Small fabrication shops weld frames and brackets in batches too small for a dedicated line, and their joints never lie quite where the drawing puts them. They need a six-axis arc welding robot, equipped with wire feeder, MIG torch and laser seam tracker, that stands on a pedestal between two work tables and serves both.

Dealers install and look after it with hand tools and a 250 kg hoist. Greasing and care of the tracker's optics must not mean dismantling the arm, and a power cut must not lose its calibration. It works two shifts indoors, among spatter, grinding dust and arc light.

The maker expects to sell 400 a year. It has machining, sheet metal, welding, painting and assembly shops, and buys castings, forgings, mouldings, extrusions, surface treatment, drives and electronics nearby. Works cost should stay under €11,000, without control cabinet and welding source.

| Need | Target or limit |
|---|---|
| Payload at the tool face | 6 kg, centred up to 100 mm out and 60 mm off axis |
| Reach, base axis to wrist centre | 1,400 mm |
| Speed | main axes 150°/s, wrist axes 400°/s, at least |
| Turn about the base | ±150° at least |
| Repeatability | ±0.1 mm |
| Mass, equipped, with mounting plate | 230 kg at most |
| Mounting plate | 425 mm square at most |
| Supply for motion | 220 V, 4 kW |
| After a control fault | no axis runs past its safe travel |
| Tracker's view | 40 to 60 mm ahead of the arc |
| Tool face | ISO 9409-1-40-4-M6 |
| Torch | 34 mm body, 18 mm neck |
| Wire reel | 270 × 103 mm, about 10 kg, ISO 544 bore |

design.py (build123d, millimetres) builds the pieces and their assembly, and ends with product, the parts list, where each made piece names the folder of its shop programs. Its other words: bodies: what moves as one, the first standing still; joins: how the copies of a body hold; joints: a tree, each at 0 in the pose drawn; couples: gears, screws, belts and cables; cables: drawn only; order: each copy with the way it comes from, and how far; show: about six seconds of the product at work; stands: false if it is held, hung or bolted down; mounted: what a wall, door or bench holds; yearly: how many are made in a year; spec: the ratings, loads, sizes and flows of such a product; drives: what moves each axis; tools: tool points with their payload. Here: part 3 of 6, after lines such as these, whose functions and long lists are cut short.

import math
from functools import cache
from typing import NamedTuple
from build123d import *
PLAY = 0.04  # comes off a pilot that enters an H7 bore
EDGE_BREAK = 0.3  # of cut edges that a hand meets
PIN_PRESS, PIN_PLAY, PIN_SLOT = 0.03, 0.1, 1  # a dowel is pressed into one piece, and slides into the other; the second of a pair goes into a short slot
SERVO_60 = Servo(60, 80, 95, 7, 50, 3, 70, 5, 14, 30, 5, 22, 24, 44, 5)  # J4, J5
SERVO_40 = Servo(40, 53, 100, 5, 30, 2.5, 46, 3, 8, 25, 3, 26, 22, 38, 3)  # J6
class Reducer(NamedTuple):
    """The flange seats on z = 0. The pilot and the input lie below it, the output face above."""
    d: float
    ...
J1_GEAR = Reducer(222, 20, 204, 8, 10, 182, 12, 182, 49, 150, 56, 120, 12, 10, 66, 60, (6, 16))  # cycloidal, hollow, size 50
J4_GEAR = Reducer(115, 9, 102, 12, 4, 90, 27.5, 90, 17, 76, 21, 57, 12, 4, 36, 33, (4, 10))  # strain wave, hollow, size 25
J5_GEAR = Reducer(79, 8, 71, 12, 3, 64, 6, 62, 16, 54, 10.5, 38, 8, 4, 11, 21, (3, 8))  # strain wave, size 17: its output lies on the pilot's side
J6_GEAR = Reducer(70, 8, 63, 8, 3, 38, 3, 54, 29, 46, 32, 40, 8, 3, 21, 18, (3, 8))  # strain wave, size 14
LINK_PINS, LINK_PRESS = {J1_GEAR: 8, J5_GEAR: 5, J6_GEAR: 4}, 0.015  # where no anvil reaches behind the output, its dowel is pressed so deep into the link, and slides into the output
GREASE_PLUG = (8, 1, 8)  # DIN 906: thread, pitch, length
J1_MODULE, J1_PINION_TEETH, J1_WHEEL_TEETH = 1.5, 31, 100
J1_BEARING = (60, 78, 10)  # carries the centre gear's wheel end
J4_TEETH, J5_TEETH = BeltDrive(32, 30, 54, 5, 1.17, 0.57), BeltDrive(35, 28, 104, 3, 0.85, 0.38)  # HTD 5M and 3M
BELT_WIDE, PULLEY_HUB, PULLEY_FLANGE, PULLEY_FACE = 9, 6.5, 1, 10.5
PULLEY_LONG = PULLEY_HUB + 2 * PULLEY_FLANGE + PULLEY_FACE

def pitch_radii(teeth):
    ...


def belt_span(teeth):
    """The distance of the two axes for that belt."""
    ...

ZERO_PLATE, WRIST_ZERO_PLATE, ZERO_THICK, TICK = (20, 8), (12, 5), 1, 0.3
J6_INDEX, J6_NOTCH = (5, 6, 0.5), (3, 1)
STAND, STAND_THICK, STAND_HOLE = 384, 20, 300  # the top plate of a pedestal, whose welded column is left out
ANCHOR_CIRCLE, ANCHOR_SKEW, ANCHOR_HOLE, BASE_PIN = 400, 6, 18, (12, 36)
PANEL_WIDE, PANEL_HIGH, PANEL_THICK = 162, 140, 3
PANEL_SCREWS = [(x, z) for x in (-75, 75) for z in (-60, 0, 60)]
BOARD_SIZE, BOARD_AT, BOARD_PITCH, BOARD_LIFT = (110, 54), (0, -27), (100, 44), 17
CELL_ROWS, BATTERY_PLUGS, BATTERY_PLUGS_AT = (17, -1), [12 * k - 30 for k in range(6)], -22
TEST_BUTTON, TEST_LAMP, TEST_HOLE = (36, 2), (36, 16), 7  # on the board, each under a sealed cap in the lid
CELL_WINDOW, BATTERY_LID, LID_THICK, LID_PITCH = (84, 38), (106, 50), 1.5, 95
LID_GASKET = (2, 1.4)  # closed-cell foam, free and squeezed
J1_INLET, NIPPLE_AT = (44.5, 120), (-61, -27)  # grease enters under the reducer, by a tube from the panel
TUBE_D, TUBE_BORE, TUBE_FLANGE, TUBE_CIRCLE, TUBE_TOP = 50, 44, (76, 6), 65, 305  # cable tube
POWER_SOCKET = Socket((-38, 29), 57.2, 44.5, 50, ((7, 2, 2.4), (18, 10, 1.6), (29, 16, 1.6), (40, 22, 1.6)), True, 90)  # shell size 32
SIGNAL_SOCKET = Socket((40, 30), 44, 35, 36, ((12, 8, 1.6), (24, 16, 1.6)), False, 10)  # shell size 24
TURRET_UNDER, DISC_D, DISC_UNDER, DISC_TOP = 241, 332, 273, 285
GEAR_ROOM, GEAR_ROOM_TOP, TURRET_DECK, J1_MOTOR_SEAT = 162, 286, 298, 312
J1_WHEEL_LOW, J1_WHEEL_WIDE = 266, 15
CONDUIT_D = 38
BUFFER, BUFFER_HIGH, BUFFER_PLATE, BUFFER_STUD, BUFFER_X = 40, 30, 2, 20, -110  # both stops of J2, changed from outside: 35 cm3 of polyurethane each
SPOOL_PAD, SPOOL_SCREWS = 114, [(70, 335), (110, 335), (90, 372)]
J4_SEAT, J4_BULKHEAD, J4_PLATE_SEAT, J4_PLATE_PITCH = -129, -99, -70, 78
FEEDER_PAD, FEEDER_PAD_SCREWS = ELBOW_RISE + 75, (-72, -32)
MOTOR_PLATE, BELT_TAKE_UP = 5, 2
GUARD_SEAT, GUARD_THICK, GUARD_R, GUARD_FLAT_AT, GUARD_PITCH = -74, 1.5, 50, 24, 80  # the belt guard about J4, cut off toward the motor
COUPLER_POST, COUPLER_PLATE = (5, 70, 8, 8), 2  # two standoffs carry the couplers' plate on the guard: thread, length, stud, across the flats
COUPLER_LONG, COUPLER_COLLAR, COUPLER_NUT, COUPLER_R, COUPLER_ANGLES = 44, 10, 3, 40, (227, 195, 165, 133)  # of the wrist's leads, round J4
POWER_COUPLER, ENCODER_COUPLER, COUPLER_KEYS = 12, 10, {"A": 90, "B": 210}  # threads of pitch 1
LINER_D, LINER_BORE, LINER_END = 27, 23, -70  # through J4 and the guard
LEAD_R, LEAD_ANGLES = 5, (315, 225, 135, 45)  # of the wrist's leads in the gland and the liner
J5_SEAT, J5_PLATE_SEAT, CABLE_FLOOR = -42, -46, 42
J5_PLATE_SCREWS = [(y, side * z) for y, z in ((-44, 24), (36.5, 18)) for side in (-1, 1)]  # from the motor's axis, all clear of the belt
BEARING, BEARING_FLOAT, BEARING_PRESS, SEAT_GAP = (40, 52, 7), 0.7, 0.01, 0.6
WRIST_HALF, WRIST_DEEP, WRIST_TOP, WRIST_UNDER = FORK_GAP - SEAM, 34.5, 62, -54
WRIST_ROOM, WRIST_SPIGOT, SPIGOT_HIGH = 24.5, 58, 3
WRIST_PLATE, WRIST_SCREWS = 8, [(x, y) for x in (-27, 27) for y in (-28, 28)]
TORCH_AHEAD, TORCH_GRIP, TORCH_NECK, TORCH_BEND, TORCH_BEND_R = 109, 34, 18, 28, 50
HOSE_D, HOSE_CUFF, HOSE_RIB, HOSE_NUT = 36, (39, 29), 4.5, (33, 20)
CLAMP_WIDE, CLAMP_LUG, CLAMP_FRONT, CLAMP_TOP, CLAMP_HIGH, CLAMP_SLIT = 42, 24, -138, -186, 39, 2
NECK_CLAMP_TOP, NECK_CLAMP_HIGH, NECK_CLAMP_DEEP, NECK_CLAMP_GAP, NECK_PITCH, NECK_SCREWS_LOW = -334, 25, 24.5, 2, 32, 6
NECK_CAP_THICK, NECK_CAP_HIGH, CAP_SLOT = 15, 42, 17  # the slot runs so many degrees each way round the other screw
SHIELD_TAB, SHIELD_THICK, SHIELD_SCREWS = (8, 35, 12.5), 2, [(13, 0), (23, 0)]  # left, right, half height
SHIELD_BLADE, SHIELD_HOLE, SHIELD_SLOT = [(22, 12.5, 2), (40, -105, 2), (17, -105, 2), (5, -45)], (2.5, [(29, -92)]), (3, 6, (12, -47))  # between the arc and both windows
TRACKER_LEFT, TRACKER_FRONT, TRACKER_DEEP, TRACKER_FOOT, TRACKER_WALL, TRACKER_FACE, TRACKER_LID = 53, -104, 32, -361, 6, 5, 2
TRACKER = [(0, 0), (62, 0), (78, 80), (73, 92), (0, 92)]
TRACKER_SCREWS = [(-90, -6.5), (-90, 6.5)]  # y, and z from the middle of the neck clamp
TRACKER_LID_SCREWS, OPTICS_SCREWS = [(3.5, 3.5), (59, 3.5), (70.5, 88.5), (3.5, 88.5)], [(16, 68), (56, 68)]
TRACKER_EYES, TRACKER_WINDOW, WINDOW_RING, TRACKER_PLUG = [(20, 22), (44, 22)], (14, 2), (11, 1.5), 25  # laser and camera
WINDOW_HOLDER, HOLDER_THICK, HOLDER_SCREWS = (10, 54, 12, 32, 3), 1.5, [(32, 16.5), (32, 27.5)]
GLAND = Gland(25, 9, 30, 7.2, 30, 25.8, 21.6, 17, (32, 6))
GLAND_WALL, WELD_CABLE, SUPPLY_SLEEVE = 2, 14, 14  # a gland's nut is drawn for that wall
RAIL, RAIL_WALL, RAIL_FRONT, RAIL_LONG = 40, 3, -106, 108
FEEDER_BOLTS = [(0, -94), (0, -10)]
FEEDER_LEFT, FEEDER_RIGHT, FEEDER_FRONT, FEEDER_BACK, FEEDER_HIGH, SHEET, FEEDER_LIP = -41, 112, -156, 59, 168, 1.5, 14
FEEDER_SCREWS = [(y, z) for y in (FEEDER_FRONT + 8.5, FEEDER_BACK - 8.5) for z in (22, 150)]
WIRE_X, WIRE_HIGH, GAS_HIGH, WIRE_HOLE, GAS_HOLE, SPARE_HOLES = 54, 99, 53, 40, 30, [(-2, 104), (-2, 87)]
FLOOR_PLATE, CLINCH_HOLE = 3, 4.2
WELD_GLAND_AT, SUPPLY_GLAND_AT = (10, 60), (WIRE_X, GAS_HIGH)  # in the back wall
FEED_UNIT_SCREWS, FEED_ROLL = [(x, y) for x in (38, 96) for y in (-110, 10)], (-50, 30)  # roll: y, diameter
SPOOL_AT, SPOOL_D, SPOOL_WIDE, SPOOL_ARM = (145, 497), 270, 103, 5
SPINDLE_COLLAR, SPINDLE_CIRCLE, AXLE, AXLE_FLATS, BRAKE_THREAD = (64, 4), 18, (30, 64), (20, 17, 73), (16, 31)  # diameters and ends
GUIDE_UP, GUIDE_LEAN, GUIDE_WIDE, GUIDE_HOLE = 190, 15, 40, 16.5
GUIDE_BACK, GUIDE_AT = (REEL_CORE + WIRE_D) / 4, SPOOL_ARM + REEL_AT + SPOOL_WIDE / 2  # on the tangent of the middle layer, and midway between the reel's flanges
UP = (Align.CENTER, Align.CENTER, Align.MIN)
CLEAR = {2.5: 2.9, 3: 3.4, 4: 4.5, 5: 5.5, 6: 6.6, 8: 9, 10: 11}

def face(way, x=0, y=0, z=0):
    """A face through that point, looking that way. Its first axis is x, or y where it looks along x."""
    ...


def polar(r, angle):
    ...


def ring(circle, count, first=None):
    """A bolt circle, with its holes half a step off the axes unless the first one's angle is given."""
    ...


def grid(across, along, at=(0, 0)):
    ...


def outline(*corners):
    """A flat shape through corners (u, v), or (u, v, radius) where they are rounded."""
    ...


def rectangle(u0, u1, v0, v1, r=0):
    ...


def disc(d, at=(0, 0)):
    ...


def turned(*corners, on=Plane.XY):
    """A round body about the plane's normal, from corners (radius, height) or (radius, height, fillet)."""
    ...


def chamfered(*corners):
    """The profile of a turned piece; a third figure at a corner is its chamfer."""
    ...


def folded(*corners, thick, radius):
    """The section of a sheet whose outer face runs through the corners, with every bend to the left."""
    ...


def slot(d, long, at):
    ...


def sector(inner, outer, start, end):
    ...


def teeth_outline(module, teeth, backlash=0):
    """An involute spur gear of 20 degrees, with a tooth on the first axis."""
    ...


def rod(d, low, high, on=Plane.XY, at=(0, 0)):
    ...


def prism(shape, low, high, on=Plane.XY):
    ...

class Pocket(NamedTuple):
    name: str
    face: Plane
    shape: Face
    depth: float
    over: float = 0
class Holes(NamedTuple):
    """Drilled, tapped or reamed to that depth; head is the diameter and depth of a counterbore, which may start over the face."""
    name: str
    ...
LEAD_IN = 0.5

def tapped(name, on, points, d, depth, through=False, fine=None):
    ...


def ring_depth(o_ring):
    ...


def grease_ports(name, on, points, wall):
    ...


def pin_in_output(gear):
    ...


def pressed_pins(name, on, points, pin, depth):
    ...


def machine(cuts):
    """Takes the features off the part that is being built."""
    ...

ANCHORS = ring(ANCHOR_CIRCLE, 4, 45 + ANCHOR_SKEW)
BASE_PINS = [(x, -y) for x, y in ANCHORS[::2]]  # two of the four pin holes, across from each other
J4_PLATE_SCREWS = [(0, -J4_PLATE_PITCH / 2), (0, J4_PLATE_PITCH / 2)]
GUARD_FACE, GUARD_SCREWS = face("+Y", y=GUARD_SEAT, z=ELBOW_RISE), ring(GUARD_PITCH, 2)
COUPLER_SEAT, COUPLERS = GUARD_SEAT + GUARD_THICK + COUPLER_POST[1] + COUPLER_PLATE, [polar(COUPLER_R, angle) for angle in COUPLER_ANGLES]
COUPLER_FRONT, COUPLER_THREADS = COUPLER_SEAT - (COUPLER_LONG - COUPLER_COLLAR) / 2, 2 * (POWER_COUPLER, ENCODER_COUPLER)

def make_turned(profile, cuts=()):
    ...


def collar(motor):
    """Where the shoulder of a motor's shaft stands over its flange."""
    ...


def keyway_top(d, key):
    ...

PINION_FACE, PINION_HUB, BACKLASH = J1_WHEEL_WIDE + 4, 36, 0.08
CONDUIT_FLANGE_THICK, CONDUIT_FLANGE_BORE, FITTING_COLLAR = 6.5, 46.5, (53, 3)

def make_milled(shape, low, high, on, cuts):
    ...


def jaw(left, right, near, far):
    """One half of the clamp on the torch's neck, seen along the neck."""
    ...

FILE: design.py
NECK_MIDDLE = NECK_CLAMP_TOP - NECK_CLAMP_HIGH / 2
NECK_SCREWS = [(side * NECK_PITCH / 2, -NECK_SCREWS_LOW) for side in (-1, 1)]
NECK_BLOCK_SHAPE = jaw(-CLAMP_WIDE / 2, TRACKER_LEFT, NECK_CLAMP_GAP / 2, NECK_CLAMP_DEEP)
NECK_CAP_SHAPE = jaw(-CLAMP_WIDE / 2, CLAMP_WIDE / 2, -NECK_CLAMP_GAP / 2, -NECK_CAP_THICK)
BLOCK_SCREWS, BLOCK_GRIP = [(y + TORCH_AHEAD, z) for y, z in TRACKER_SCREWS], 34.5
NECK_BLOCK_CUTS = [
    tapped("cap screws", face("-Y", y=NECK_CLAMP_GAP / 2), NECK_SCREWS, 5, 10.5),
    Holes("tracker screws", face("+X", TRACKER_LEFT), BLOCK_SCREWS, CLEAR[4], BLOCK_GRIP),
    Holes("tracker screw heads", face("-X", -CLAMP_WIDE / 2), BLOCK_SCREWS, 7.5, TRACKER_LEFT + CLAMP_WIDE / 2 - BLOCK_GRIP, "spot face"),
    tapped("shield screws", face("+Y", y=NECK_CLAMP_DEEP), SHIELD_SCREWS, 3, 8),
]
CAP_FACE = face("-Y", y=-NECK_CAP_THICK)
CAP_SLOT_SHAPE = SlotArc(CenterArc(NECK_SCREWS[1], NECK_PITCH, 180 - CAP_SLOT, 2 * CAP_SLOT), CLEAR[5]).face()
NECK_CAP_CUTS = [Holes("screw hole", CAP_FACE, NECK_SCREWS[1:], CLEAR[5], NECK_CAP_THICK), Pocket("screw slot", CAP_FACE, CAP_SLOT_SHAPE, NECK_CAP_THICK - NECK_CLAMP_GAP / 2 + 0.3)]


def make_neck_block():  # origin on the neck's axis
    return make_milled(NECK_BLOCK_SHAPE, -NECK_CLAMP_HIGH / 2, NECK_CLAMP_HIGH / 2, Plane.XY, NECK_BLOCK_CUTS)


def make_neck_cap():
    return make_milled(NECK_CAP_SHAPE, NECK_CLAMP_HIGH / 2 - NECK_CAP_HIGH, NECK_CLAMP_HIGH / 2, Plane.XY, NECK_CAP_CUTS)


def inset(corners, wall, radius):
    """A convex outline, drawn in by the wall."""
    points = [Vector(*c) for c in corners]
    normals = [(b - a).normalized().rotate(Axis.Z, 90) for a, b in zip(points, points[1:] + points[:1])]
    return outline(*[(*tuple(p + (m + n) * (wall / (1 + m.dot(n))))[:2], radius) for p, m, n in zip(points, normals[-1:] + normals, normals)])


TRACKER_SHAPE = inset(TRACKER, 0, 2)
TRACKER_AXIS, TRACKER_HIGH = (TRACKER_DEEP + TRACKER_FACE) / 2, TRACKER[-1][1]
TRACKER_BACK = face("+Y", y=TRACKER_DEEP)
TRACKER_CUTS = [
    Pocket("room of the optics", TRACKER_BACK, Rot(180, 0, 0) * inset([*TRACKER[:2], (77, 75), (77, TRACKER_HIGH), TRACKER[-1]], TRACKER_WALL, 9), TRACKER_DEEP - TRACKER_FACE),
    tapped("lid screws", TRACKER_BACK, [(x, -z) for x, z in TRACKER_LID_SCREWS], 3, 7),
    tapped("clamp screws", face("-X"), [(y - TRACKER_FRONT, TRACKER_FOOT - NECK_MIDDLE - z) for y, z in TRACKER_SCREWS], 4, TRACKER_WALL + 4, True),
    Holes("windows", face("-Z"), [(x, -y) for x, y in TRACKER_EYES], WINDOW_RING[0], TRACKER_WALL + 1, head=(TRACKER_WINDOW[0] + 0.1, TRACKER_WINDOW[1] + ring_depth(WINDOW_RING))),
    tapped("holder screws", face("-Z"), [(x, -y) for x, y in HOLDER_SCREWS], 3, TRACKER_WALL, True),
    tapped("socket thread", face("+Z", z=TRACKER_HIGH), [(TRACKER_PLUG, TRACKER_AXIS - 1)], 16, TRACKER_WALL, True, 1.5),
]


def make_tracker_case():  # origin at its lower left front corner
    return make_milled(TRACKER_SHAPE, -TRACKER_DEEP, 0, face("-Y"), TRACKER_CUTS)


RAIL_CUTS = [
    Holes("pad screws", face("-Z", z=-RAIL / 2), [(0, -y) for y in FEEDER_PAD_SCREWS], CLEAR[6], RAIL_WALL),
    Holes("way for the key", face("+Z", z=RAIL / 2), [(0, y) for y in FEEDER_PAD_SCREWS], 12, RAIL_WALL),
    Holes("feeder bolts", face("+Z", z=RAIL / 2), FEEDER_BOLTS, CLEAR[6], RAIL_WALL),
]


def make_feeder_rail():  # square tube, EN 10219
    with BuildPart() as rail:
        with BuildSketch(face("+Y", y=RAIL_FRONT)):
            RectangleRounded(RAIL, RAIL, RAIL_WALL + 1.5)
            RectangleRounded(RAIL - 2 * RAIL_WALL, RAIL - 2 * RAIL_WALL, 1.5, mode=Mode.SUBTRACT)
        extrude(amount=RAIL_LONG)
        machine(RAIL_CUTS)
    return rail.part


# ================================================================ sheet and plate
def pierced(shape, *holes):
    """A flat with holes, given as (diameter, places) or as shapes."""
    return Face(shape.outer_wire(), [s.outer_wire() for h in holes for s in ([disc(h[0], p) for p in h[1]] if isinstance(h, tuple) else [h])])


def make_plate(flat, thick, cuts=()):
    return make_milled(flat, 0, thick, Plane.XY, cuts)


STAND_FLAT = pierced(rectangle(-STAND / 2, STAND / 2, -STAND / 2, STAND / 2, 10), (STAND_HOLE, [(0, 0)]))
STAND_CUTS = [tapped("anchor screws", face("+Z", z=STAND_THICK), ANCHORS, 16, STAND_THICK, True), pressed_pins("base pins", face("+Z", z=STAND_THICK), BASE_PINS, BASE_PIN, STAND_THICK)]


def make_stand_plate():
    return make_plate(STAND_FLAT, STAND_THICK, STAND_CUTS)


BOARD_POSTS = grid(*BOARD_PITCH, BOARD_AT)
SOCKETS = (POWER_SOCKET, SIGNAL_SOCKET)
SOCKET_SCREWS = [p for socket in SOCKETS for p in grid(socket.pitch, socket.pitch, socket.at)]
STANDOFF_D, CELLS_AT = 4.2, Pos(BOARD_AT[0], BOARD_AT[1] - sum(CELL_ROWS) / 2)
LID_SCREWS = [(side * LID_PITCH / 2, 0) for side in (-1, 1)]


def centred(size, r):
    return rectangle(-size[0] / 2, size[0] / 2, -size[1] / 2, size[1] / 2, r)


PANEL_FLAT = pierced(centred((PANEL_WIDE, PANEL_HIGH), 5), (CLEAR[4], PANEL_SCREWS), *[(socket.hole, [socket.at]) for socket in SOCKETS], (STANDOFF_D, BOARD_POSTS), CELLS_AT * centred(CELL_WINDOW, 4))
PANEL_CUTS = [
    tapped("socket screws", face("+Z", z=PANEL_THICK), SOCKET_SCREWS, 3, PANEL_THICK, True),
    tapped("lid screws", CELLS_AT * face("+Z", z=PANEL_THICK), LID_SCREWS, 3, PANEL_THICK, True),
    grease_ports("grease nipple", face("+Z", z=PANEL_THICK), [NIPPLE_AT], PANEL_THICK),
]
LID_CAPS = [(-x, sum(CELL_ROWS) / 2 - y) for x, y in (TEST_BUTTON, TEST_LAMP)]
BATTERY_LID_FLAT = pierced(centred(BATTERY_LID, 4), (CLEAR[3], LID_SCREWS), (TEST_HOLE, LID_CAPS))
LID_GASKET_FLAT = pierced(centred(BATTERY_LID, 4), (CLEAR[3], LID_SCREWS), centred(CELL_WINDOW, 4))


def make_connector_plate():
    return make_plate(PANEL_FLAT, PANEL_THICK, PANEL_CUTS)


def make_battery_lid():  # the cells are tested and changed from outside
    return make_plate(BATTERY_LID_FLAT, LID_THICK)


def make_battery_gasket():
    return make_plate(LID_GASKET_FLAT, LID_GASKET[0])


def ticks(size):
    """The lines of a zero plate, from the edge at the seam: a long one between two short ones on each side."""
    long, wide = size
    return [((k * long / 6, wide / 2), (k * long / 6, 0 if k else 1 - wide / 2)) for k in range(-2, 3)]


def make_ruled_plate(size):
    with BuildPart() as plate:
        extrude(centred(size, 0.5), amount=ZERO_THICK, dir=(0, 0, 1))
        add([prism(rectangle(x - TICK / 2, x + TICK / 2, end, start), ZERO_THICK - TICK, ZERO_THICK) for (x, start), (_, end) in ticks(size)], mode=Mode.SUBTRACT)
    return plate.part


def make_zero_plate():
    return make_ruled_plate(ZERO_PLATE)


def make_wrist_zero_plate():
    return make_ruled_plate(WRIST_ZERO_PLATE)


MOTOR_PLATE_CUTS = [tapped("motor screws", face("+Z", z=MOTOR_PLATE), ring(SERVO_60.circle, 4), SERVO_60.screw, MOTOR_PLATE, True)]
MOTOR_HOLE, EAR, EAR_END = (SERVO_60.pilot + 0.3, [(0, 0)]), 12, J4_PLATE_PITCH / 2 + 7
J4_PLATE_FLAT = pierced(outline(*[(k * u, k * v, r) for k in (1, -1) for u, v, r in ((30.5, -30.5, 8), (30.5, 30.5, 8), (EAR, 30.5, 3), (EAR, EAR_END, 6), (-EAR, EAR_END, 6), (-EAR, 30.5, 3))]),
                        MOTOR_HOLE, *[slot(CLEAR[5], BELT_TAKE_UP, p) for p in J4_PLATE_SCREWS])
J5_PLATE_FLAT = pierced(rectangle(-52, 44, -31, 31, 9), MOTOR_HOLE, *[slot(CLEAR[4], BELT_TAKE_UP, p) for p in J5_PLATE_SCREWS])


def make_j4_motor_plate():  # slides in its slots to tension the belt
    return make_plate(J4_PLATE_FLAT, MOTOR_PLATE, MOTOR_PLATE_CUTS)


def make_j5_motor_plate():
    return make_plate(J5_PLATE_FLAT, MOTOR_PLATE, MOTOR_PLATE_CUTS)


GUARD_SHAPE = (disc(2 * GUARD_R) & rectangle(-2 * GUARD_R, GUARD_FLAT_AT, -2 * GUARD_R, 2 * GUARD_R)).face()
GUARD_FLAT = pierced(GUARD_SHAPE, (CLEAR[5], GUARD_SCREWS), (LINER_D + 3, [(0, 0)]))
COUPLER_FLAT = pierced(GUARD_SHAPE, (CLEAR[5], GUARD_SCREWS), (GLAND.d + 0.2, [(0, 0)]), *[(d + 0.2, [(x, -z)]) for d, (x, z) in zip(COUPLER_THREADS, COUPLERS)])


def make_belt_guard():  # parts the J4 pulley and belt from the room of the leads
    return make_plate(GUARD_FLAT, GUARD_THICK)


def make_coupler_plate():  # carries the four couplers, and the gland at which the twist of J4 ends
    return make_plate(COUPLER_FLAT, COUPLER_PLATE)


TRACKER_LID_FLAT = pierced(TRACKER_SHAPE, (CLEAR[3], TRACKER_LID_SCREWS + OPTICS_SCREWS))
WINDOW_HOLDER_FLAT = pierced(rectangle(*WINDOW_HOLDER), (WINDOW_RING[0], TRACKER_EYES), (CLEAR[3], HOLDER_SCREWS))
DOOR_FLAT = pierced(rectangle(FEEDER_FRONT, FEEDER_BACK, 0, FEEDER_HIGH - SHEET - 0.3, 1.5), (CLEAR[3] + 0.4, FEEDER_SCREWS))


def make_tracker_lid():
    return make_plate(TRACKER_LID_FLAT, TRACKER_LID)


def make_window_holder():  # presses both windows on their O-rings, and comes off to change them
    return make_plate(WINDOW_HOLDER_FLAT, HOLDER_THICK)


def make_feeder_door():
    return make_plate(DOOR_FLAT, SHEET)


CHASSIS_LEFT, CHASSIS_RIGHT, CHASSIS_HIGH, BEND_ZONE, RELIEF = FEEDER_LEFT + SHEET, FEEDER_RIGHT - SHEET, FEEDER_HIGH - SHEET, 2 * SHEET, 6
FRONT_HOLES = [(WIRE_HOLE, [(WIRE_X, WIRE_HIGH)]), (GAS_HOLE, [(WIRE_X, GAS_HIGH)]), (CLEAR[4], SPARE_HOLES)]
BACK_HOLES = [(GUIDE_HOLE, [(WIRE_X, WIRE_HIGH)]), (GLAND.d + 0.2, [WELD_GLAND_AT, SUPPLY_GLAND_AT])]
FLOOR_HOLES, FLOOR_TOP = [(CLEAR[6], FEEDER_BOLTS), (CLEAR[5], FEED_UNIT_SCREWS)], SHEET + FLOOR_PLATE
CHASSIS_CUTS = [Holes("door nuts", face("-X", CHASSIS_LEFT), [(y, -z) for y, z in FEEDER_SCREWS], CLINCH_HOLE, SHEET), Holes("hood nuts", face("+X", CHASSIS_RIGHT), FEEDER_SCREWS, CLINCH_HOLE, SHEET)]
FLOOR_PLATE_FLAT = pierced(rectangle(CHASSIS_LEFT + 6, CHASSIS_RIGHT - 6, FEEDER_FRONT + 8, FEEDER_BACK - 12, 6), *FLOOR_HOLES)


def make_feeder_floor_plate():  # carries the feed unit and the box out from the narrow rail
    return make_plate(FLOOR_PLATE_FLAT, FLOOR_PLATE)


def make_feeder_chassis():  # origin under its floor, on the rail's middle
    left, right, front, back = CHASSIS_LEFT, CHASSIS_RIGHT, FEEDER_FRONT, FEEDER_BACK
    with BuildPart() as chassis:
        add(prism(folded((front, CHASSIS_HIGH), (front, 0), (back, 0), (back, CHASSIS_HIGH), thick=SHEET, radius=SHEET), left + BEND_ZONE, right - BEND_ZONE, face("+X")))
        add(prism(rectangle(left, right, front + RELIEF, back - RELIEF), 0, SHEET))
        for lips in (((left, front + FEEDER_LIP), (left, front), (right, front), (right, front + FEEDER_LIP)), ((right, back - FEEDER_LIP), (right, back), (left, back), (left, back - FEEDER_LIP))):
            add(prism(folded(*lips, thick=SHEET, radius=SHEET), RELIEF, CHASSIS_HIGH - 2))
        for on, holes in ((face("-Y", y=front), FRONT_HOLES), (face("-Y", y=back - SHEET), BACK_HOLES), (face("+Z", z=SHEET), FLOOR_HOLES)):
            machine([Holes("cut holes", on, places, d, SHEET) for d, places in holes])
        machine(CHASSIS_CUTS)
    return chassis.part


def make_feeder_hood():
    section = folded((FEEDER_RIGHT, 0), (FEEDER_RIGHT, FEEDER_HIGH), (FEEDER_LEFT, FEEDER_HIGH), thick=SHEET, radius=SHEET)
    return make_milled(section, -FEEDER_BACK, -FEEDER_FRONT, face("-Y"), [Holes("screw holes", face("+X", FEEDER_RIGHT), FEEDER_SCREWS, CLEAR[3] + 0.4, SHEET)])


SHIELD_ROOT, SHIELD_HOLES = SHIELD_BLADE[-1][0], (SHIELD_HOLE, Pos(*SHIELD_SLOT[2]) * Rot(0, 0, 100) * slot(*SHIELD_SLOT[:2], (0, 0)))


def make_spatter_shield():  # origin on the back of the neck block
    left, right, half = SHIELD_TAB
    with BuildPart() as shield:
        extrude(folded((left, 0), (right, 0), (right, SHIELD_ROOT), thick=SHIELD_THICK, radius=SHIELD_THICK), amount=half, both=True)
        add(prism(pierced(outline((SHIELD_ROOT, half), *SHIELD_BLADE), *SHIELD_HOLES), right - SHIELD_THICK, right, face("+X")))
        machine([Holes("screw holes", face("+Y", y=SHIELD_THICK), SHIELD_SCREWS, CLEAR[3], SHIELD_THICK)])
    return shield.part


# the spool arm's origin is on the spindle, its y along the wire, its z away from the turret
SPOOL_FRAME = face("+X", SPOOL_PAD, *SPOOL_AT).location * Rot(0, 0, -GUIDE_LEAN)
ARM_FOOT_HOLES = [tuple((SPOOL_FRAME.inverse() * Pos(SPOOL_PAD, y, z)).position)[:2] for y, z in SPOOL_SCREWS]
GUIDE_BEND, GUIDE_OUT, GUIDE_LEFT, GUIDE_RIGHT = 6, GUIDE_AT + 17, GUIDE_BACK - GUIDE_WIDE / 2, GUIDE_BACK + GUIDE_WIDE / 2
GUIDE_ROOT = GUIDE_UP - GUIDE_BEND - SPOOL_ARM
SPOOL_ARM_CORNERS = [(GUIDE_LEFT, 158, 25), (-34, 22, 40), (-52, -191, 14), (23, -179, 14), (38, -6, 60), (GUIDE_RIGHT, 140, 40)]
SPOOL_ARM_HOLES = [(CLEAR[8], ARM_FOOT_HOLES), (CLEAR[6], ring(SPINDLE_CIRCLE, 4))]


def make_spool_arm():
    with BuildPart() as arm:
        extrude(pierced(outline((GUIDE_LEFT, GUIDE_ROOT - 1), *SPOOL_ARM_CORNERS, (GUIDE_RIGHT, GUIDE_ROOT - 1)), *SPOOL_ARM_HOLES), amount=SPOOL_ARM, dir=(0, 0, 1))
        add(prism(folded((GUIDE_ROOT - 1, 0), (GUIDE_UP, 0), (GUIDE_UP, GUIDE_OUT), thick=SPOOL_ARM, radius=GUIDE_BEND), GUIDE_LEFT, GUIDE_RIGHT, face("+X")))
        rim = [e for side in arm.faces().filter_by(Plane.XY) for e in side.outer_wire().edges() if e.center().Y < GUIDE_ROOT - 2]
        chamfer(rim, EDGE_BREAK)  # runs on round the bend and up the tab
        machine([Holes("liner socket", face("+Y", GUIDE_BACK, GUIDE_UP, GUIDE_AT), [(0, 0)], GUIDE_HOLE, SPOOL_ARM)])
    return arm.part


BOARD_THICK, BOARD_HOLE = 1.6, 3.2
HOLDER_PEGS = (2.6, [(-side * 23.25, row + side * 6) for row in CELL_ROWS for side in (-1, 1)])


def make_battery_board():  # keeps the six encoders' turn counts
    return make_plate(pierced(centred(BOARD_SIZE, 0), (BOARD_HOLE, grid(*BOARD_PITCH)), HOLDER_PEGS), BOARD_THICK)


# ================================================================ standard parts
CAP_HEAD = {3: (5.5, 2.5), 4: (7, 3), 5: (8.5, 4), 6: (10, 5), 8: (13, 6), 10: (16, 8), 16: (24, 14)}  # diameter, key
BUTTON_HEAD = {3: (5.7, 2), 4: (7.6, 2.5), 8: (14, 5), 10: (17.5, 6)}
CAP, BUTTON, GRUB = "ISO4762", "ISO7380", "ISO4026"
LOCK_NUT = (BRAKE_THREAD[0], 24, 14.8, 19.6)  # thread, across the flats, height of the hexagon and of the whole


def hexagon(across):
    return outline(*ring(across / math.cos(math.pi / 6), 6))


@cache
def make_screw(standard, d, long):
    tip = [(0, -long), (d / 2, -long, min(0.12 * d, 0.6)), (d / 2, 0)]
    if standard == CAP:
        (head, key), high = CAP_HEAD[d], d
        top = [(head / 2, 0), (head / 2, high, 0.1 * d), (0, high)]
    elif standard == BUTTON:
        (head, key), high = BUTTON_HEAD[d], 0.55 * d
        top = [(head / 2, 0), (head / 2, 0.15 * high), (0.44 * head, 0.45 * high), (0.33 * head, 0.8 * high), (0.22 * head, high), (0, high)]
    else:
        key, high, top = d / 2, 0, [(0, 0)]
    with BuildPart() as screw:
        add(turned(*chamfered(*tip, *top)))
        add(prism(hexagon(key), high - (0.55 if standard == CAP else 0.35) * d, high), mode=Mode.SUBTRACT)
    return screw.part


def make_ring(bore, outer, high):
    return make_turned([(bore / 2, 0), (outer / 2, 0), (outer / 2, high), (bore / 2, high)])


def make_nut(d, across, high):
    with BuildPart() as nut:
        extrude(pierced(hexagon(across), (d, [(0, 0)])), amount=high, dir=(0, 0, 1))
    return nut.part


def make_lock_nut():
    d, across, high, dome = LOCK_NUT
    with BuildPart() as nut:
        add([gland_hexagon(across, 0, high), turned((0, 0), (0.47 * across, 0), (0.47 * across, high + 2), (0.4 * across, dome), (0, dome))])
        add(rod(d, 0, dome), mode=Mode.SUBTRACT)
    return nut.part


def make_head(d, high):
    """The head of a socket screw in a bought unit."""
    with BuildPart() as head:
        add(turned(*chamfered((0, 0), (d / 2, 0), (d / 2, high, 0.06 * d), (0, high))))
        add(prism(hexagon(d / 2), 0.3 * high, high), mode=Mode.SUBTRACT)
    return head.part


def make_pad(long, wide, thick):
    return make_plate(centred((long, wide), 1), thick)


def make_clinch_nut():
    return make_turned([(1.5, -0.9), (CLINCH_HOLE / 2, -0.9), (CLINCH_HOLE / 2, 0), (3.15, 0), (3.15, 1.5), (1.5, 1.5)])


def make_grease_plug():  # its taper thread of 1 in 16 is drawn straight
    d, pitch, long = GREASE_PLUG
    with BuildPart() as plug:
        add(turned(*chamfered((0, -long), (d / 2, -long, 0.6 * pitch), (d / 2, 0, 0.6 * pitch), (0, 0))))
        add(prism(hexagon(d / 2), -d / 2, 0), mode=Mode.SUBTRACT)
    return plug.part


def make_dowel(d, long):
    return make_turned(chamfered((0, 0), (d / 2, 0, 0.1 * d), (d / 2, long, 0.1 * d), (0, long)))


def make_o_ring(bore, cord):
    with BuildPart() as o_ring:
        Torus((bore + cord) / 2, cord / 2)
    return o_ring.part


def make_shaft_seal(d, outer, w):  # DIN 3760 A, air side on z = 0; its case is 0.3 over the bore as sold, and drawn as pressed in
    r, h = d / 2, (outer - d) / 2
    case = [(0.93, 0), (1, 0.1), (1, 0.9), (0.93, 1), (0.76, 1), (0.72, 0.95), (0.72, 0.28)]
    lip = [(0.3, 0.28), (0.25, 0.42), (0.3, 0.56), (0.4, 0.66), (0.36, 0.88), (0.23, 0.95), (0, 0.72), (0.2, 0.28), (0.22, 0)]
    return make_turned([*[(r + a * h, b * w) for a, b in case], *[(r + a * w, b * w) for a, b in lip]])


def race(inner, outer, wide, ball_circle, ball):
    with BuildPart() as bearing_ring:
        add(make_ring(inner, outer, wide))
        with Locations((0, 0, wide / 2)):
            Torus(ball_circle / 2, ball / 2, mode=Mode.SUBTRACT)
    return bearing_ring.part


def make_bearing(bore, outer, wide):
    """A rolling bearing inside a bought unit: both rings, and the track of its balls or rollers."""
    deep = (outer - bore) / 2
    with BuildPart() as bearing:
        add([make_ring(bore + 2 * PLAY, bore + 0.6 * deep, wide - 2 * PLAY), make_ring(outer - 0.6 * deep, outer, wide - 2 * PLAY)])
        with Locations((0, 0, wide / 2)):
            Torus((bore + outer) / 4, 0.32 * deep)
    return bearing.part


BEARING_SEAL = 0.8


def balls(size):
    """The circle and the diameter of a ball bearing's balls."""
    return (size[0] + size[1]) / 2, (size[1] - size[0]) / 4


def make_outer_ring(size):
    circle, ball = balls(size)
    return race(circle + 0.6 * ball, size[1], size[2], circle, ball + 0.1)


def make_inner_ring(size):  # with its balls, drawn as one ring
    circle, ball = balls(size)
    with BuildPart() as inner:
        add(make_ring(size[0], circle - 0.6 * ball, size[2]))
        chamfer(inner.edges().filter_by(GeomType.CIRCLE).group_by(SortBy.RADIUS)[0], 0.3)
        with Locations((0, 0, size[2] / 2)):
            Torus(circle / 2, ball / 2)
    return inner.part


def make_bearing_seal():
    circle, ball = balls(BEARING)
    return make_ring(circle - 0.6 * ball + 0.04, circle + 0.6 * ball, BEARING_SEAL)


def make_bonded_lip(size):  # stands proud of its steel ring on both sides
    r, steel, thick, proud = size[0] / 2, size[1] / 2, size[3], 0.15
    side = [(r, 0.3 * thick), (r + (steel - r) / 4, -proud), (r + (steel - r) / 2, -proud), (steel, 0)]
    return make_turned([*side, *[(x, thick - z) for x, z in side[::-1]]])


def key_on(d, key, low, high):
    """The parallel key in a shaft, DIN 6885 A, on the first axis."""
    return prism(Rot(0, 0, 90) * slot(key - 4 * PLAY, high - low - key, ((low + high) / 2, 0)), d / 2 - 0.6 * key, d / 2 + 0.4 * key, face("+X"))


def keyed_bore(d, key, low, high):
    return [rod(d + 0.02, low, high), prism(rectangle(0, keyway_top(d, key), -key / 2, key / 2), low, high)]


# ================================================================ servo motors: the flange seats on z = 0, the shaft points to +z, the plugs to +y
def stator_end(motor):
    return motor.brake + motor.encoder - motor.length


def servo_bearing(motor):
    """Bore, outside and width of the rotor's two bearings."""
    return motor.shaft + 4, motor.shaft + 4 + 2 * round(0.09 * motor.frame), round(0.11 * motor.frame)


def servo_section(motor, scallops):
    with BuildSketch() as shape:
        Rectangle(motor.frame, motor.frame)
        Circle(motor.corner / 2, mode=Mode.INTERSECT)
        with PolarLocations(motor.circle / 2, 4, 45):
            if scallops:
                add(slot(CAP_HEAD[motor.screw][0] + 2, 20, (10, 0)), mode=Mode.SUBTRACT)
            else:
                Circle(CLEAR[motor.screw] / 2, mode=Mode.SUBTRACT)
    return shape.face()


def plug_at(motor, side):
    """The top of the power and brake plug (-1) or of the encoder's (1)."""
    return side * 0.15 * motor.frame, motor.frame / 2, stator_end(motor) - 0.13 * motor.frame - 1


def plug(motor, side):
    x, top, z = plug_at(motor, side)
    half = 0.1 * motor.frame
    return prism(rectangle(x - half, x + half, z - half, z + half, half / 3), -top, -0.28 * motor.frame, face("-Y"))


@cache
def make_servo_stator(motor):
    (journal, outer, wide), end, bore = servo_bearing(motor), stator_end(motor), 0.3 * motor.frame
    with BuildPart() as stator:
        extrude(servo_section(motor, False), amount=motor.flange, dir=(0, 0, -1))
        extrude(servo_section(motor, True), amount=-end, dir=(0, 0, -1))
        add(turned(*chamfered((0, 0), ((motor.pilot - PLAY) / 2, 0), ((motor.pilot - PLAY) / 2, motor.pilot_high, 0.5), (0, motor.pilot_high))))
        add([rod(journal + 0.6, end, motor.pilot_high), rod(outer, end + 2, -2), rod(2 * bore, end + 2 + wide, -2 - wide)], mode=Mode.SUBTRACT)
    return stator.part


def servo_discs(motor):
    """The brake's disc and the encoder's: diameter, low and high."""
    end = stator_end(motor)
    return (0.46 * motor.frame, end - 0.5 * motor.brake, end - 0.35 * motor.brake), (0.55 * motor.cap, end - motor.brake - 0.4 * motor.encoder, end - motor.brake - 0.4 * motor.encoder + 1.5)


@cache
def make_servo_rotor(motor):
    (journal, outer, wide), end = servo_bearing(motor), stator_end(motor)
    with BuildPart() as rotor:
        add([rod(0.6 * motor.shaft, servo_discs(motor)[1][1], end + 1), rod(journal, end + 1, collar(motor)), rod(0.6 * motor.frame - 1, end + 4 + wide, -4 - wide),
             rod(journal + 2, end + 2 + wide, -2 - wide), *[rod(*d) for d in servo_discs(motor)]])
        add(turned(*chamfered((0, 0), (motor.shaft / 2, 0), (motor.shaft / 2, motor.shaft_long, 0.5), (0, motor.shaft_long))))
        add(key_on(motor.shaft, motor.key, collar(motor) + 3, motor.shaft_long - 2))
        add(rod(motor.end, motor.shaft_long - 3 * motor.end, motor.shaft_long), mode=Mode.SUBTRACT)
    return rotor.part


@cache
def make_servo_brake(motor):
    end, (d, low, high) = stator_end(motor), servo_discs(motor)[0]
    with BuildPart() as brake:
        add(prism(servo_section(motor, True), end - motor.brake, end))
        split(bisect_by=face("+Y", y=0.28 * motor.frame), keep=Keep.BOTTOM)
        add(plug(motor, -1))
        add([rod(0.6 * motor.shaft + 1, end - motor.brake, end), rod(d + 1, low - 0.2, high + 0.2)], mode=Mode.SUBTRACT)
    return brake.part


@cache
def make_servo_encoder(motor):
    top, (d, low, high), (x, _, z) = stator_end(motor) - motor.brake, servo_discs(motor)[1], plug_at(motor, 1)
    with BuildPart() as encoder:
        add(turned((0, -motor.length), (motor.cap / 2, -motor.length, 0.06 * motor.cap), (motor.cap / 2, top), (0, top)))
        add(prism(rectangle(x - 0.07 * motor.frame, x + 0.05 * motor.frame, 0.28 * motor.frame, 0.35 * motor.frame), top - 4, z))
        add(plug(motor, 1))
        add(rod(d + 2, low - 2, top), mode=Mode.SUBTRACT)
    return encoder.part


def servo_bearings(motor):
    return [Pos(0, 0, z + PLAY) * make_bearing(*servo_bearing(motor)) for z in (-2 - servo_bearing(motor)[2], stator_end(motor) + 2)]


# ================================================================ cycloidal reducers of J1 to J3
O_RING, O_RING_AT = 2, -6


def main_bearing(gear):
    """Bore, outside and width of the two angular contact bearings that carry the link."""
    return gear.out, gear.pilot - 10, round(0.65 * (gear.pilot - 10 - gear.out))


def main_bearings_at(gear):
    return 1 - gear.pilot_deep, gear.body_high - 3 - main_bearing(gear)[2]


def flange_holes(gear, top):
    return Holes("case screws", face("+Z", z=top), ring(gear.circle, gear.screws), CLEAR[gear.screw], gear.flange)


def output_threads(gear):
    return Holes("output screws", face("+Z", z=gear.out_high), ring(gear.out_circle, gear.out_screws), gear.out_screw, 2 * gear.out_screw + 2)


def output_cuts(gear):
    size = (gear.pin[0] + PIN_PLAY, pin_in_output(gear) + 1) if gear in LINK_PINS else (gear.pin[0] - PIN_PRESS, pin_in_output(gear))
    return [output_threads(gear), Holes("dowel", face("+Z", z=gear.out_high), [(gear.pin_at, 0)], *size)]


def make_cycloidal_case(gear):
    (bore, outer, wide), (first, second), r = main_bearing(gear), main_bearings_at(gear), (gear.pilot - PLAY) / 2
    pins, groove = (outer - 0.3 * (outer - bore)) / 2, [(r, O_RING_AT - 1.4), (gear.pilot / 2 - 1.5, O_RING_AT - 1.4), (gear.pilot / 2 - 1.5, O_RING_AT + 1.4), (r, O_RING_AT + 1.4)]
    return make_turned(chamfered((outer / 2, -gear.pilot_deep), (r, -gear.pilot_deep, 1), *groove, (r, 0), (gear.d / 2, 0), (gear.d / 2, gear.flange, 0.5), (gear.body / 2, gear.flange),
                                 (gear.body / 2, gear.body_high, 1), (bore / 2 + 0.3, gear.body_high), (bore / 2 + 0.3, second + wide), (outer / 2, second + wide), (outer / 2, second),
                                 (pins, second), (pins, first + wide), (outer / 2, first + wide)), [flange_holes(gear, gear.flange)])


def make_cycloidal_output(gear):
    (bore, outer, wide), (first, second), r = main_bearing(gear), main_bearings_at(gear), (gear.out - PLAY) / 2
    discs = (bore + 0.3 * (outer - bore)) / 2
    return make_turned(chamfered((gear.bore / 2, -gear.pilot_deep, 1), (discs, -gear.pilot_deep), (discs, first), (r, first), (r, first + wide), (discs, first + wide), (discs, second), (r, second),
                                 (r, gear.out_high, 0.5), (gear.bore / 2, gear.out_high, 0.5)), output_cuts(gear))


def main_bearings(gear):
    return [Pos(0, 0, z + PLAY) * make_bearing(*main_bearing(gear)) for z in main_bearings_at(gear)]


CENTRE_BEARING = (J1_GEAR.bore + 10, 8, 18)  # outside, low and high


def make_j1_output():
    with BuildPart() as output:
        add(make_cycloidal_output(J1_GEAR))
        add(rod(*CENTRE_BEARING), mode=Mode.SUBTRACT)
    return output.part


def make_centre_gear():  # runs in the unit's bearing below, and in the turret's above its wheel
    low, shoulder, r = TURRET_UNDER - J1_WHEEL_LOW, TURRET_UNDER - GEAR_ROOM_TOP, (J1_BEARING[0] + BEARING_PRESS) / 2
    end = shoulder - J1_BEARING[2]
    with BuildPart() as wheel:
        add(prism(teeth_outline(J1_MODULE, J1_WHEEL_TEETH, BACKLASH), low - J1_WHEEL_WIDE, low))
        add([rod(J1_GEAR.bore - 2, low, J1_GEAR.flange), rod(CENTRE_BEARING[0] - 2 * PLAY, CENTRE_BEARING[1] + PLAY, CENTRE_BEARING[2] - PLAY)])
        add(turned(*chamfered((0, end), (r, end, 0.5), (r, shoulder), (r + 2.5, shoulder), (r + 2.5, low), (0, low))))
        add(rod(TUBE_D + 3, end, J1_GEAR.flange), mode=Mode.SUBTRACT)
    return wheel.part


INPUT_END = 100


def make_input_gear(motor, seal):  # in the motor's frame
    r = seal[0] / 2
    with BuildPart() as gear:
        add(turned(*chamfered((0, collar(motor)), (r, collar(motor), 0.5), (r, 64, 1.5), (9, 64), (9, INPUT_END - 14), (11.5, INPUT_END - 14), (11.5, INPUT_END, 1), (0, INPUT_END))))
        add([*keyed_bore(motor.shaft, motor.key, 0, motor.shaft_long + 1), rod(CLEAR[motor.end], 0, INPUT_END)], mode=Mode.SUBTRACT)
    return gear.part


# ================================================================ strain wave units of J4 to J6; the output points to +z
class Wave(NamedTuple):
    gear: Reducer
    steps: tuple  # the case's diameters, each with its two ends
    bearing: tuple  # the crossed roller bearing's outside, low and high
    cup: float
    cup_end: float
    shaft: float


def wave_steps(gear):
    return (gear.pilot - PLAY, -gear.pilot_deep, 0), (gear.d, 0, gear.flange), (gear.body, gear.flange, gear.body_high)


J4_WAVE = Wave(J4_GEAR, wave_steps(J4_GEAR), (86, 5, 15), 62, -21, 42)
J5_WAVE = Wave(J5_GEAR, tuple((d, -high, -low) for d, low, high in wave_steps(J5_GEAR))[::-1], (61, -1, 4), 43, -12.5, 10)
J6_WAVE = Wave(J6_GEAR, wave_steps(J6_GEAR), (52, 20, 27), 36, 3, 20)

J4_INPUT_END, J4_INPUT_BORE, J4_PULLEY_CIRCLE = -33.5, 29, 35.5
J4_PULLEY_PILOT = (49, 4, 0.02)  # outside and length of the collar, and the play that comes off the shaft
J5_PULLEY_AT, J5_KEY = -59, 3
J6_SHAFT_END, J6_WEB = SERVO_40.shaft_long - SPIGOT_HIGH - WRIST_PLATE, 3


def make_wave_case(wave):
    gear, (outer, low, high), bottom, top = wave.gear, wave.bearing, wave.steps[0][1], wave.steps[2][2]
    with BuildPart() as case:
        add([rod(*step) for step in wave.steps])
        add([rod(wave.shaft + 2 * PLAY, bottom, top), rod(wave.cup + 1, wave.cup_end - 0.1, top), rod(gear.out + 0.6, low - 0.1, top), rod(outer, low, high)], mode=Mode.SUBTRACT)
        machine([flange_holes(gear, wave.steps[1][2])])
    return case.part


def make_wave_output(wave):
    gear, low, r = wave.gear, wave.bearing[1], (wave.gear.out - PLAY) / 2
    return make_turned(chamfered((gear.bore / 2, low), (wave.cup / 2 - 0.6, low), (wave.cup / 2 - 0.6, wave.cup_end), (wave.cup / 2, wave.cup_end), (wave.cup / 2, low), (r, low),
                                 (r, gear.out_high, 0.5), (gear.bore / 2, gear.out_high)), output_cuts(gear))


def make_wave_bearing(wave):
    outer, low, high = wave.bearing
    return Pos(0, 0, low + PLAY) * make_bearing(wave.gear.out, outer, high - low)


def wave_generator(wave):
    return rod(wave.cup - 1.4, wave.cup_end, wave.cup_end + 0.18 * wave.cup)


def make_j4_input():
    with BuildPart() as shaft:
        add([wave_generator(J4_WAVE), rod(J4_WAVE.shaft - J4_PULLEY_PILOT[2], J4_INPUT_END, J4_WAVE.bearing[1] - 0.1), rod(J4_GEAR.bore - 2 * PLAY, 0, J4_GEAR.body_high)])
        add(rod(J4_INPUT_BORE, J4_INPUT_END, J4_GEAR.body_high), mode=Mode.SUBTRACT)
        machine([Holes("pulley screws", face("-Z", z=J4_INPUT_END), ring(J4_PULLEY_CIRCLE, 6), 3, 10)])
    return shaft.part


def make_j5_input():
    end = J5_PULLEY_AT - PULLEY_LONG - J5_SEAT
    with BuildPart() as shaft:
        add([wave_generator(J5_WAVE), rod(J5_WAVE.shaft, end, J5_WAVE.bearing[1] - 1), rod(J5_GEAR.bore - 2 * PLAY, J5_WAVE.cup_end, J5_GEAR.pilot_deep), key_on(J5_WAVE.shaft, J5_KEY, end + 1, end + PULLEY_LONG)])
    return shaft.part


def make_j6_input():
    with BuildPart() as hub:
        add([wave_generator(J6_WAVE), rod(J6_WAVE.shaft, -J6_GEAR.pilot_deep, J6_SHAFT_END + J6_WEB)])
        add([*keyed_bore(SERVO_40.shaft, SERVO_40.key, -J6_GEAR.pilot_deep, J6_SHAFT_END), rod(CLEAR[3], 0, J6_SHAFT_END + J6_WEB)], mode=Mode.SUBTRACT)
    return hub.part


# ================================================================ belts and pulleys
BELT_TOOTH, PULLEY_GROOVE = [(0.11, 0.38), (0.21, 0.31), (0.28, 0.18), (0.31, 0)], (0.33, 0.3, 0.43, 0.26)  # in pitches; the groove's half widths at mouth and floor, its depth and radius
PULLEY_RIM = 2 * PULLEY_FLANGE + PULLEY_FACE


def belt_slant(teeth):
    r1, r2 = pitch_radii(teeth)
    return math.asin((r1 - r2) / belt_span(teeth))


def belt_phases(teeth):
    """How far each pulley is turned for its grooves to take the belt's teeth."""
    a, (r1, r2) = belt_slant(teeth), pitch_radii(teeth)
    turns = (math.pi / 2 - a + teeth.pitch / 2 / r1, math.pi / 2 - a - (teeth.pitch / 2 - belt_span(teeth) * math.cos(a)) / r2)
    return [math.degrees(t) % (360 / n) for t, n in zip(turns, teeth)]


def make_belt(teeth):
    (r1, r2), span, a = pitch_radii(teeth), belt_span(teeth), belt_slant(teeth)
    run, wrap = span * math.cos(a), r2 * (math.pi - 2 * a)

    def point(s, h):  # so far along the pitch line, and so far outside it
        if s < run:
            return (r1 + h) * math.sin(a) + s * math.cos(a), (r1 + h) * math.cos(a) - s * math.sin(a)
        if s < run + wrap:
            return span + (r2 + h) * math.sin(a + (s - run) / r2), (r2 + h) * math.cos(a + (s - run) / r2)
        s -= run + wrap
        if s < run:
            return span + (r2 + h) * math.sin(a) - s * math.cos(a), -(r2 + h) * math.cos(a) - s * math.sin(a)
        return (r1 + h) * math.sin(a - (s - run) / r1), -(r1 + h) * math.cos(a - (s - run) / r1)

    tooth = [(-u, depth) for u, depth in BELT_TOOTH[::-1]] + BELT_TOOTH
    inside = [point((k + 0.5 + u) * teeth.pitch, -teeth.land - depth * teeth.pitch) for k in range(teeth.belt) for u, depth in tooth]
    (x1, y1), (x2, y2) = point(0, teeth.back), point(run, teeth.back)
    with BuildPart() as belt:
        with BuildLine() as back:
            Line((x1, y1), (x2, y2))
            ThreePointArc((x2, y2), (span + r2 + teeth.back, 0), (x2, -y2))
            Line((x2, -y2), (x1, -y1))
            ThreePointArc((x1, -y1), (-r1 - teeth.back, 0), (x1, y1))
        extrude(Face(back.wire(), [Wire.make_polygon(inside)]), amount=BELT_WIDE / 2, both=True)
    return belt.part


def pulley_rim(teeth, on_motor, low):
    """A motor's pulley has two flanges. A reducer's has only the inner one, so that the belt slides on."""
    r, count = pitch_radii(teeth)[on_motor] - teeth.land - 0.04, teeth[on_motor]
    mouth, floor, deep, radius = (size * teeth.pitch for size in PULLEY_GROOVE)
    groove = outline((r + 1, mouth), (r - deep, floor, radius), (r - deep, -floor, radius), (r + 1, -mouth))
    toothed = (disc(2 * r) - [Rot(0, 0, k * 360 / count) * groove for k in range(count)]).face()
    return [prism(toothed, low, low + PULLEY_RIM), *[rod(2 * r + 4, z, z + PULLEY_FLANGE) for z in (low, low + PULLEY_RIM - PULLEY_FLANGE)[:1 + on_motor]]]


def make_pulley(teeth, bore, key, on_motor=True):
    with BuildPart() as pulley:
        add([rod(bore + 13, 0, PULLEY_HUB), *pulley_rim(teeth, on_motor, PULLEY_HUB)])
        add([*keyed_bore(bore, key, 0, PULLEY_LONG), rod(4, 0, bore + 7, face("+X", z=PULLEY_HUB / 2))], mode=Mode.SUBTRACT)
    return pulley.part


def make_ring_pulley():  # its collar is bored H7, and centres it on the ground end of the reducer's shaft
    d, long, _ = J4_PULLEY_PILOT
    with BuildPart() as pulley:
        add([*pulley_rim(J4_TEETH, False, 0), turned(*chamfered((J4_WAVE.shaft / 2, 0), (J4_WAVE.shaft / 2, -long, LEAD_IN), (d / 2, -long, 0.5), (d / 2, 0)))])
        add([rod(J4_INPUT_BORE, 0, PULLEY_RIM), *[rod(CLEAR[3], 0, PULLEY_RIM, at=p) for p in ring(J4_PULLEY_CIRCLE, 6)]], mode=Mode.SUBTRACT)
    return pulley.part


# ================================================================ stops, sockets and fittings
SOCKET_FLANGE, SOCKET_OUT, SOCKET_IN, FITTING_LONG = 3, 24, 22, 30


def make_buffer_plate():
    return make_turned(chamfered((0, -BUFFER_STUD), (4, -BUFFER_STUD, 0.9), (4, 0), (BUFFER / 2, 0), (BUFFER / 2, BUFFER_PLATE), (0, BUFFER_PLATE)))


def make_buffer_rubber():
    return make_turned(chamfered((0, BUFFER_PLATE), (BUFFER / 2, BUFFER_PLATE), (BUFFER / 2, BUFFER_HIGH, 2), (0, BUFFER_HIGH)))


def make_base_socket(size):  # the two differ in shell, contacts, sex and key, so that no plug enters the wrong one
    mouth, floor, contacts = size.hole - 3, SOCKET_OUT - 14, [(d, p) for circle, count, d in size.contacts for p in ring(circle, count)]
    with BuildPart() as socket:
        extrude(pierced(centred((size.flange, size.flange), 4), (CLEAR[3], grid(size.pitch, size.pitch))), amount=SOCKET_FLANGE, dir=(0, 0, 1))
        add([rod(size.hole - 0.5, -SOCKET_IN, 0), rod(size.hole + 2, 0, SOCKET_OUT)])
        add(rod(mouth, floor, SOCKET_OUT), mode=Mode.SUBTRACT)
        if not size.male:
            add(rod(mouth - 5, floor, SOCKET_OUT - 2))
        add([rod(d, floor, SOCKET_OUT - 2, at=p) for d, p in contacts], mode=Mode.ADD if size.male else Mode.SUBTRACT)
        add(prism(Rot(0, 0, size.key) * rectangle(mouth / 2 - 1.5, mouth / 2 + 0.5, -1.5, 1.5), floor, SOCKET_OUT - 1))
    return socket.part


GREASE_TUBE, NIPPLE_TAIL, FITTING_HIGH = 6, 18, 16


def make_grease_nipple():  # its head is that of DIN 71412
    with BuildPart() as nipple:
        add([prism(hexagon(11), 0, 4), rod(GREASE_PLUG[0], -6, 0), rod(GREASE_TUBE, -NIPPLE_TAIL, 0), turned((0, 4), (3.25, 4), (2.4, 8), (3.25, 10.5, 1.2), (1.8, 13), (0, 13))])
        add(rod(2, -NIPPLE_TAIL, 12), mode=Mode.SUBTRACT)
    return nipple.part


def make_grease_fitting():
    with BuildPart() as fitting:
        add([prism(hexagon(10), 0, 6), rod(GREASE_PLUG[0], -7, 0), rod(10, 0, FITTING_HIGH)])
        add([rod(3.5, -7, FITTING_HIGH), rod(GREASE_TUBE, 4, FITTING_HIGH)], mode=Mode.SUBTRACT)
    return fitting.part


def make_j6_index():  # origin on the J6 axis
    wide, high, thick = J6_INDEX
    r = J6_GEAR.body / 2
    with BuildPart() as index:
        extrude(sector(r, r + thick, *[side * math.degrees(wide / 2 / r) for side in (-1, 1)]), amount=high, dir=(0, 0, 1))
        add(prism(rectangle(r + thick / 2, r + 1, -TICK / 2, TICK / 2), 0, high), mode=Mode.SUBTRACT)
    return index.part


TERMINAL_THICK, TERMINAL_END, EARTH_WASHER = 0.8, 17.8, (5.3, 10, 0.6)


def make_earth_terminal():
    barrel = face("+X", z=2)
    with BuildPart() as terminal:
        add([rod(9.5, 0, TERMINAL_THICK), prism(rectangle(0, 7.1, -1.7, 1.7), 0, TERMINAL_THICK), rod(4, 6.5, 11.3, barrel), rod(4.9, 7.3, TERMINAL_END, barrel)])
        add([rod(5.3, 0, TERMINAL_THICK), rod(2.4, 6.5, 11.3, barrel), rod(4, 11.3, TERMINAL_END, barrel)], mode=Mode.SUBTRACT)
    return terminal.part


def make_coupler(d, coding):  # parts a wrist lead in the elbow, so that the J4 belt or the forearm comes off; no two have the same size and key
    long, seat = COUPLER_LONG, COUPLER_SEAT - COUPLER_FRONT
    with BuildPart() as coupler:
        add([turned(*chamfered((0, 0), (d / 2, 0, 1.5), (d / 2, long, 1.5), (0, long))), rod(d + 4, seat, seat + COUPLER_COLLAR)])
        add(prism(Rot(0, 0, COUPLER_KEYS[coding]) * rectangle(0, d / 2 + 0.8, -1, 1), seat, long - 8))
    return coupler.part


def make_coupler_nut(d):
    return make_nut(d, d + 3, COUPLER_NUT)


def make_coupler_post():
    d, long, stud, across = COUPLER_POST
    with BuildPart() as post:
        extrude(hexagon(across), amount=long, dir=(0, 0, 1))
        add(turned(*chamfered((0, -stud), (d / 2, -stud, 0.5), (d / 2, 0), (0, 0))))
        add(rod(d, long - 2 * d, long), mode=Mode.SUBTRACT)
    return post.part


def gland_hexagon(across, low, high):
    return (prism(Rot(0, 0, 30) * hexagon(across), low, high) & turned(*chamfered((0, low), (0.578 * across, low), (0.578 * across, high, 0.05 * across), (0, high)))).solid()


def make_gland_body(g):  # its sealing ring, 1 thick, lies on z = 0
    top, bore = 0.66 * g.high, g.bore / 2 + 0.4
    with BuildPart() as body:
        add([gland_hexagon(g.across, 1, g.collar), turned(*chamfered((0, -g.thread), (g.d / 2, -g.thread, 0.7), (g.d / 2, 1.5), (g.neck / 2, 1.5), (g.neck / 2, top), (0, top)))])
        add([rod(2 * bore, -g.thread, top), rod(g.seal, g.collar, top)], mode=Mode.SUBTRACT)
    return body.part


def make_gland_seal(g):
    with BuildPart() as seals:
        add(turned((g.bore / 2, g.collar), (g.seal / 2 - 0.05, g.collar), (g.seal / 2 - 0.05, 0.7 * g.high), (g.bore / 2 + 0.6, 0.93 * g.high), (g.bore / 2, 0.93 * g.high)))
        add(make_ring(g.d + 0.2, g.across, 1))
    return seals.part


def make_lead_insert(g):  # a gland's seal with a hole for each of the wrist's leads
    with BuildPart() as insert:
        add([make_gland_seal(g), rod(g.bore, g.collar, 0.93 * g.high)])
        add([rod(d, 0, g.high, at=(x, -z)) for d, (x, z) in zip(BUNDLE[4:], WRIST_LEADS)], mode=Mode.SUBTRACT)
    return insert.part


def make_gland_dome(g):
    low, mouth, r, shoulder = g.collar + 1, g.bore / 2 + 0.7, 0.48 * g.across, 0.7 * g.high
    with BuildPart() as dome:
        add(gland_hexagon(g.across, low, 0.64 * g.high))
        with BuildSketch(Plane.XZ):
            with BuildLine():
                Polyline((mouth + 0.5, g.high), (0, g.high), (0, low), (r, low), (r, shoulder))
                RadiusArc((r, shoulder), (mouth + 0.5, g.high), -0.42 * g.across)
            make_face()
        revolve(axis=Axis.Z)
        add(turned((0, low), (g.neck / 2 + 0.05, low), (g.neck / 2 + 0.05, 0.67 * g.high), (g.seal / 2, shoulder + 0.1), (mouth, 0.93 * g.high), (mouth, g.high), (0, g.high)), mode=Mode.SUBTRACT)
    return dome.part


def make_gland_nut(g):
    with BuildPart() as nut:
        add(gland_hexagon(g.nut[0], GLAND_WALL, GLAND_WALL + g.nut[1]), rotation=(180, 0, 0))
        add(rod(g.d + 0.1, -g.high, 0), mode=Mode.SUBTRACT)
    return nut.part


def ribs(d, low, count):
    """The outside of a corrugated hose."""
    return [(d / 2 - deep, low + (k + part) * HOSE_RIB) for k in range(count) for deep, part in ((1.5, 0), (1.5, 0.25), (0, 0.4), (0, 0.85))] + [(d / 2 - 1.5, low + count * HOSE_RIB)]


FITTING_RIBS, HOSE_RIBS = 4, 10
FITTING_END, HOSE_END = FITTING_LONG + FITTING_RIBS * HOSE_RIB, HOSE_NUT[1] + HOSE_CUFF[1] + HOSE_RIBS * HOSE_RIB


def make_conduit_fitting():
    r = CONDUIT_D / 2
    with BuildPart() as fitting:
        Cylinder(FITTING_COLLAR[0] / 2, FITTING_COLLAR[1], align=UP)
        add(turned(*chamfered((0, 0), (r + 4, 0), (r + 4, 10, 0.5), (r + 2.5, 10), (r + 2.5, 14), (r + 4, 14, 0.5), (r + 4, FITTING_LONG, 1), *ribs(CONDUIT_D, FITTING_LONG, FITTING_RIBS), (0, FITTING_END))))
        add(rod(CONDUIT_D - 6, 0, FITTING_END), mode=Mode.SUBTRACT)
    return fitting.part


# the harness in the cable tube: diameter and place of the four J1 and J2 cables, and of the bundle for J4, J3, J5 and J6 with its cables' diameters
MAIN_CABLES = [(9.5, 11, 5.5), (5.5, 5, 14.5), (9.5, 11, -5.5), (5.5, 5, -14.5)]
BUNDLE_AT, BUNDLE_R, BUNDLE_TURN, BUNDLE = (-7.5, 0), 9, 10, (6, 5, 7.5, 5, 6, 5, 5.5, 4.5)
LANES = MAIN_CABLES + [(d, BUNDLE_AT[0] + x, BUNDLE_AT[1] + y) for d, (x, y) in zip(BUNDLE, ring(2 * BUNDLE_R, len(BUNDLE), BUNDLE_TURN))]
EARTH_LEAD, WRIST_LEADS = 3.6, [polar(LEAD_R, angle) for angle in LEAD_ANGLES]  # the lower arm's earth runs in the middle of the bundle
CLAMP_LONG, CLAMP_COLLAR, CLAMP_SQUEEZE, CLAMP_TURN, INLET_TURN = 16, 3, 0.6, -76, -98


def make_lead_clamp(bore, long, lanes, collar=0):  # its bore squeezes it shut on each cable; its slits are left out
    r = bore / 2
    rim = [(r + 4, 0), (r + 4, collar, 0.5)] if collar else []
    with BuildPart() as clamp:
        add(turned(*chamfered((0, -long), (r + CLAMP_SQUEEZE, -long, 1.5), (r + CLAMP_SQUEEZE, 0), *rim, (0, collar))))
        add([rod(d, -long, collar, at=(x, y)) for d, x, y in lanes], mode=Mode.SUBTRACT)
    return clamp.part


def make_harness_clamp():
    return make_lead_clamp(TUBE_BORE, CLAMP_LONG, [*LANES, (EARTH_LEAD, *BUNDLE_AT)], CLAMP_COLLAR)


INLET_LANES = [(d, *polar(BUNDLE_R, INLET_TURN - k * 360 / len(BUNDLE))) for k, d in enumerate(BUNDLE)]
J6_LANES = [(d, side * plug_at(SERVO_40, 1)[0], WRIST_UNDER + SPIGOT_HIGH - plug_at(SERVO_40, 1)[2]) for d, side in zip(BUNDLE[6:], (-1, 1))]
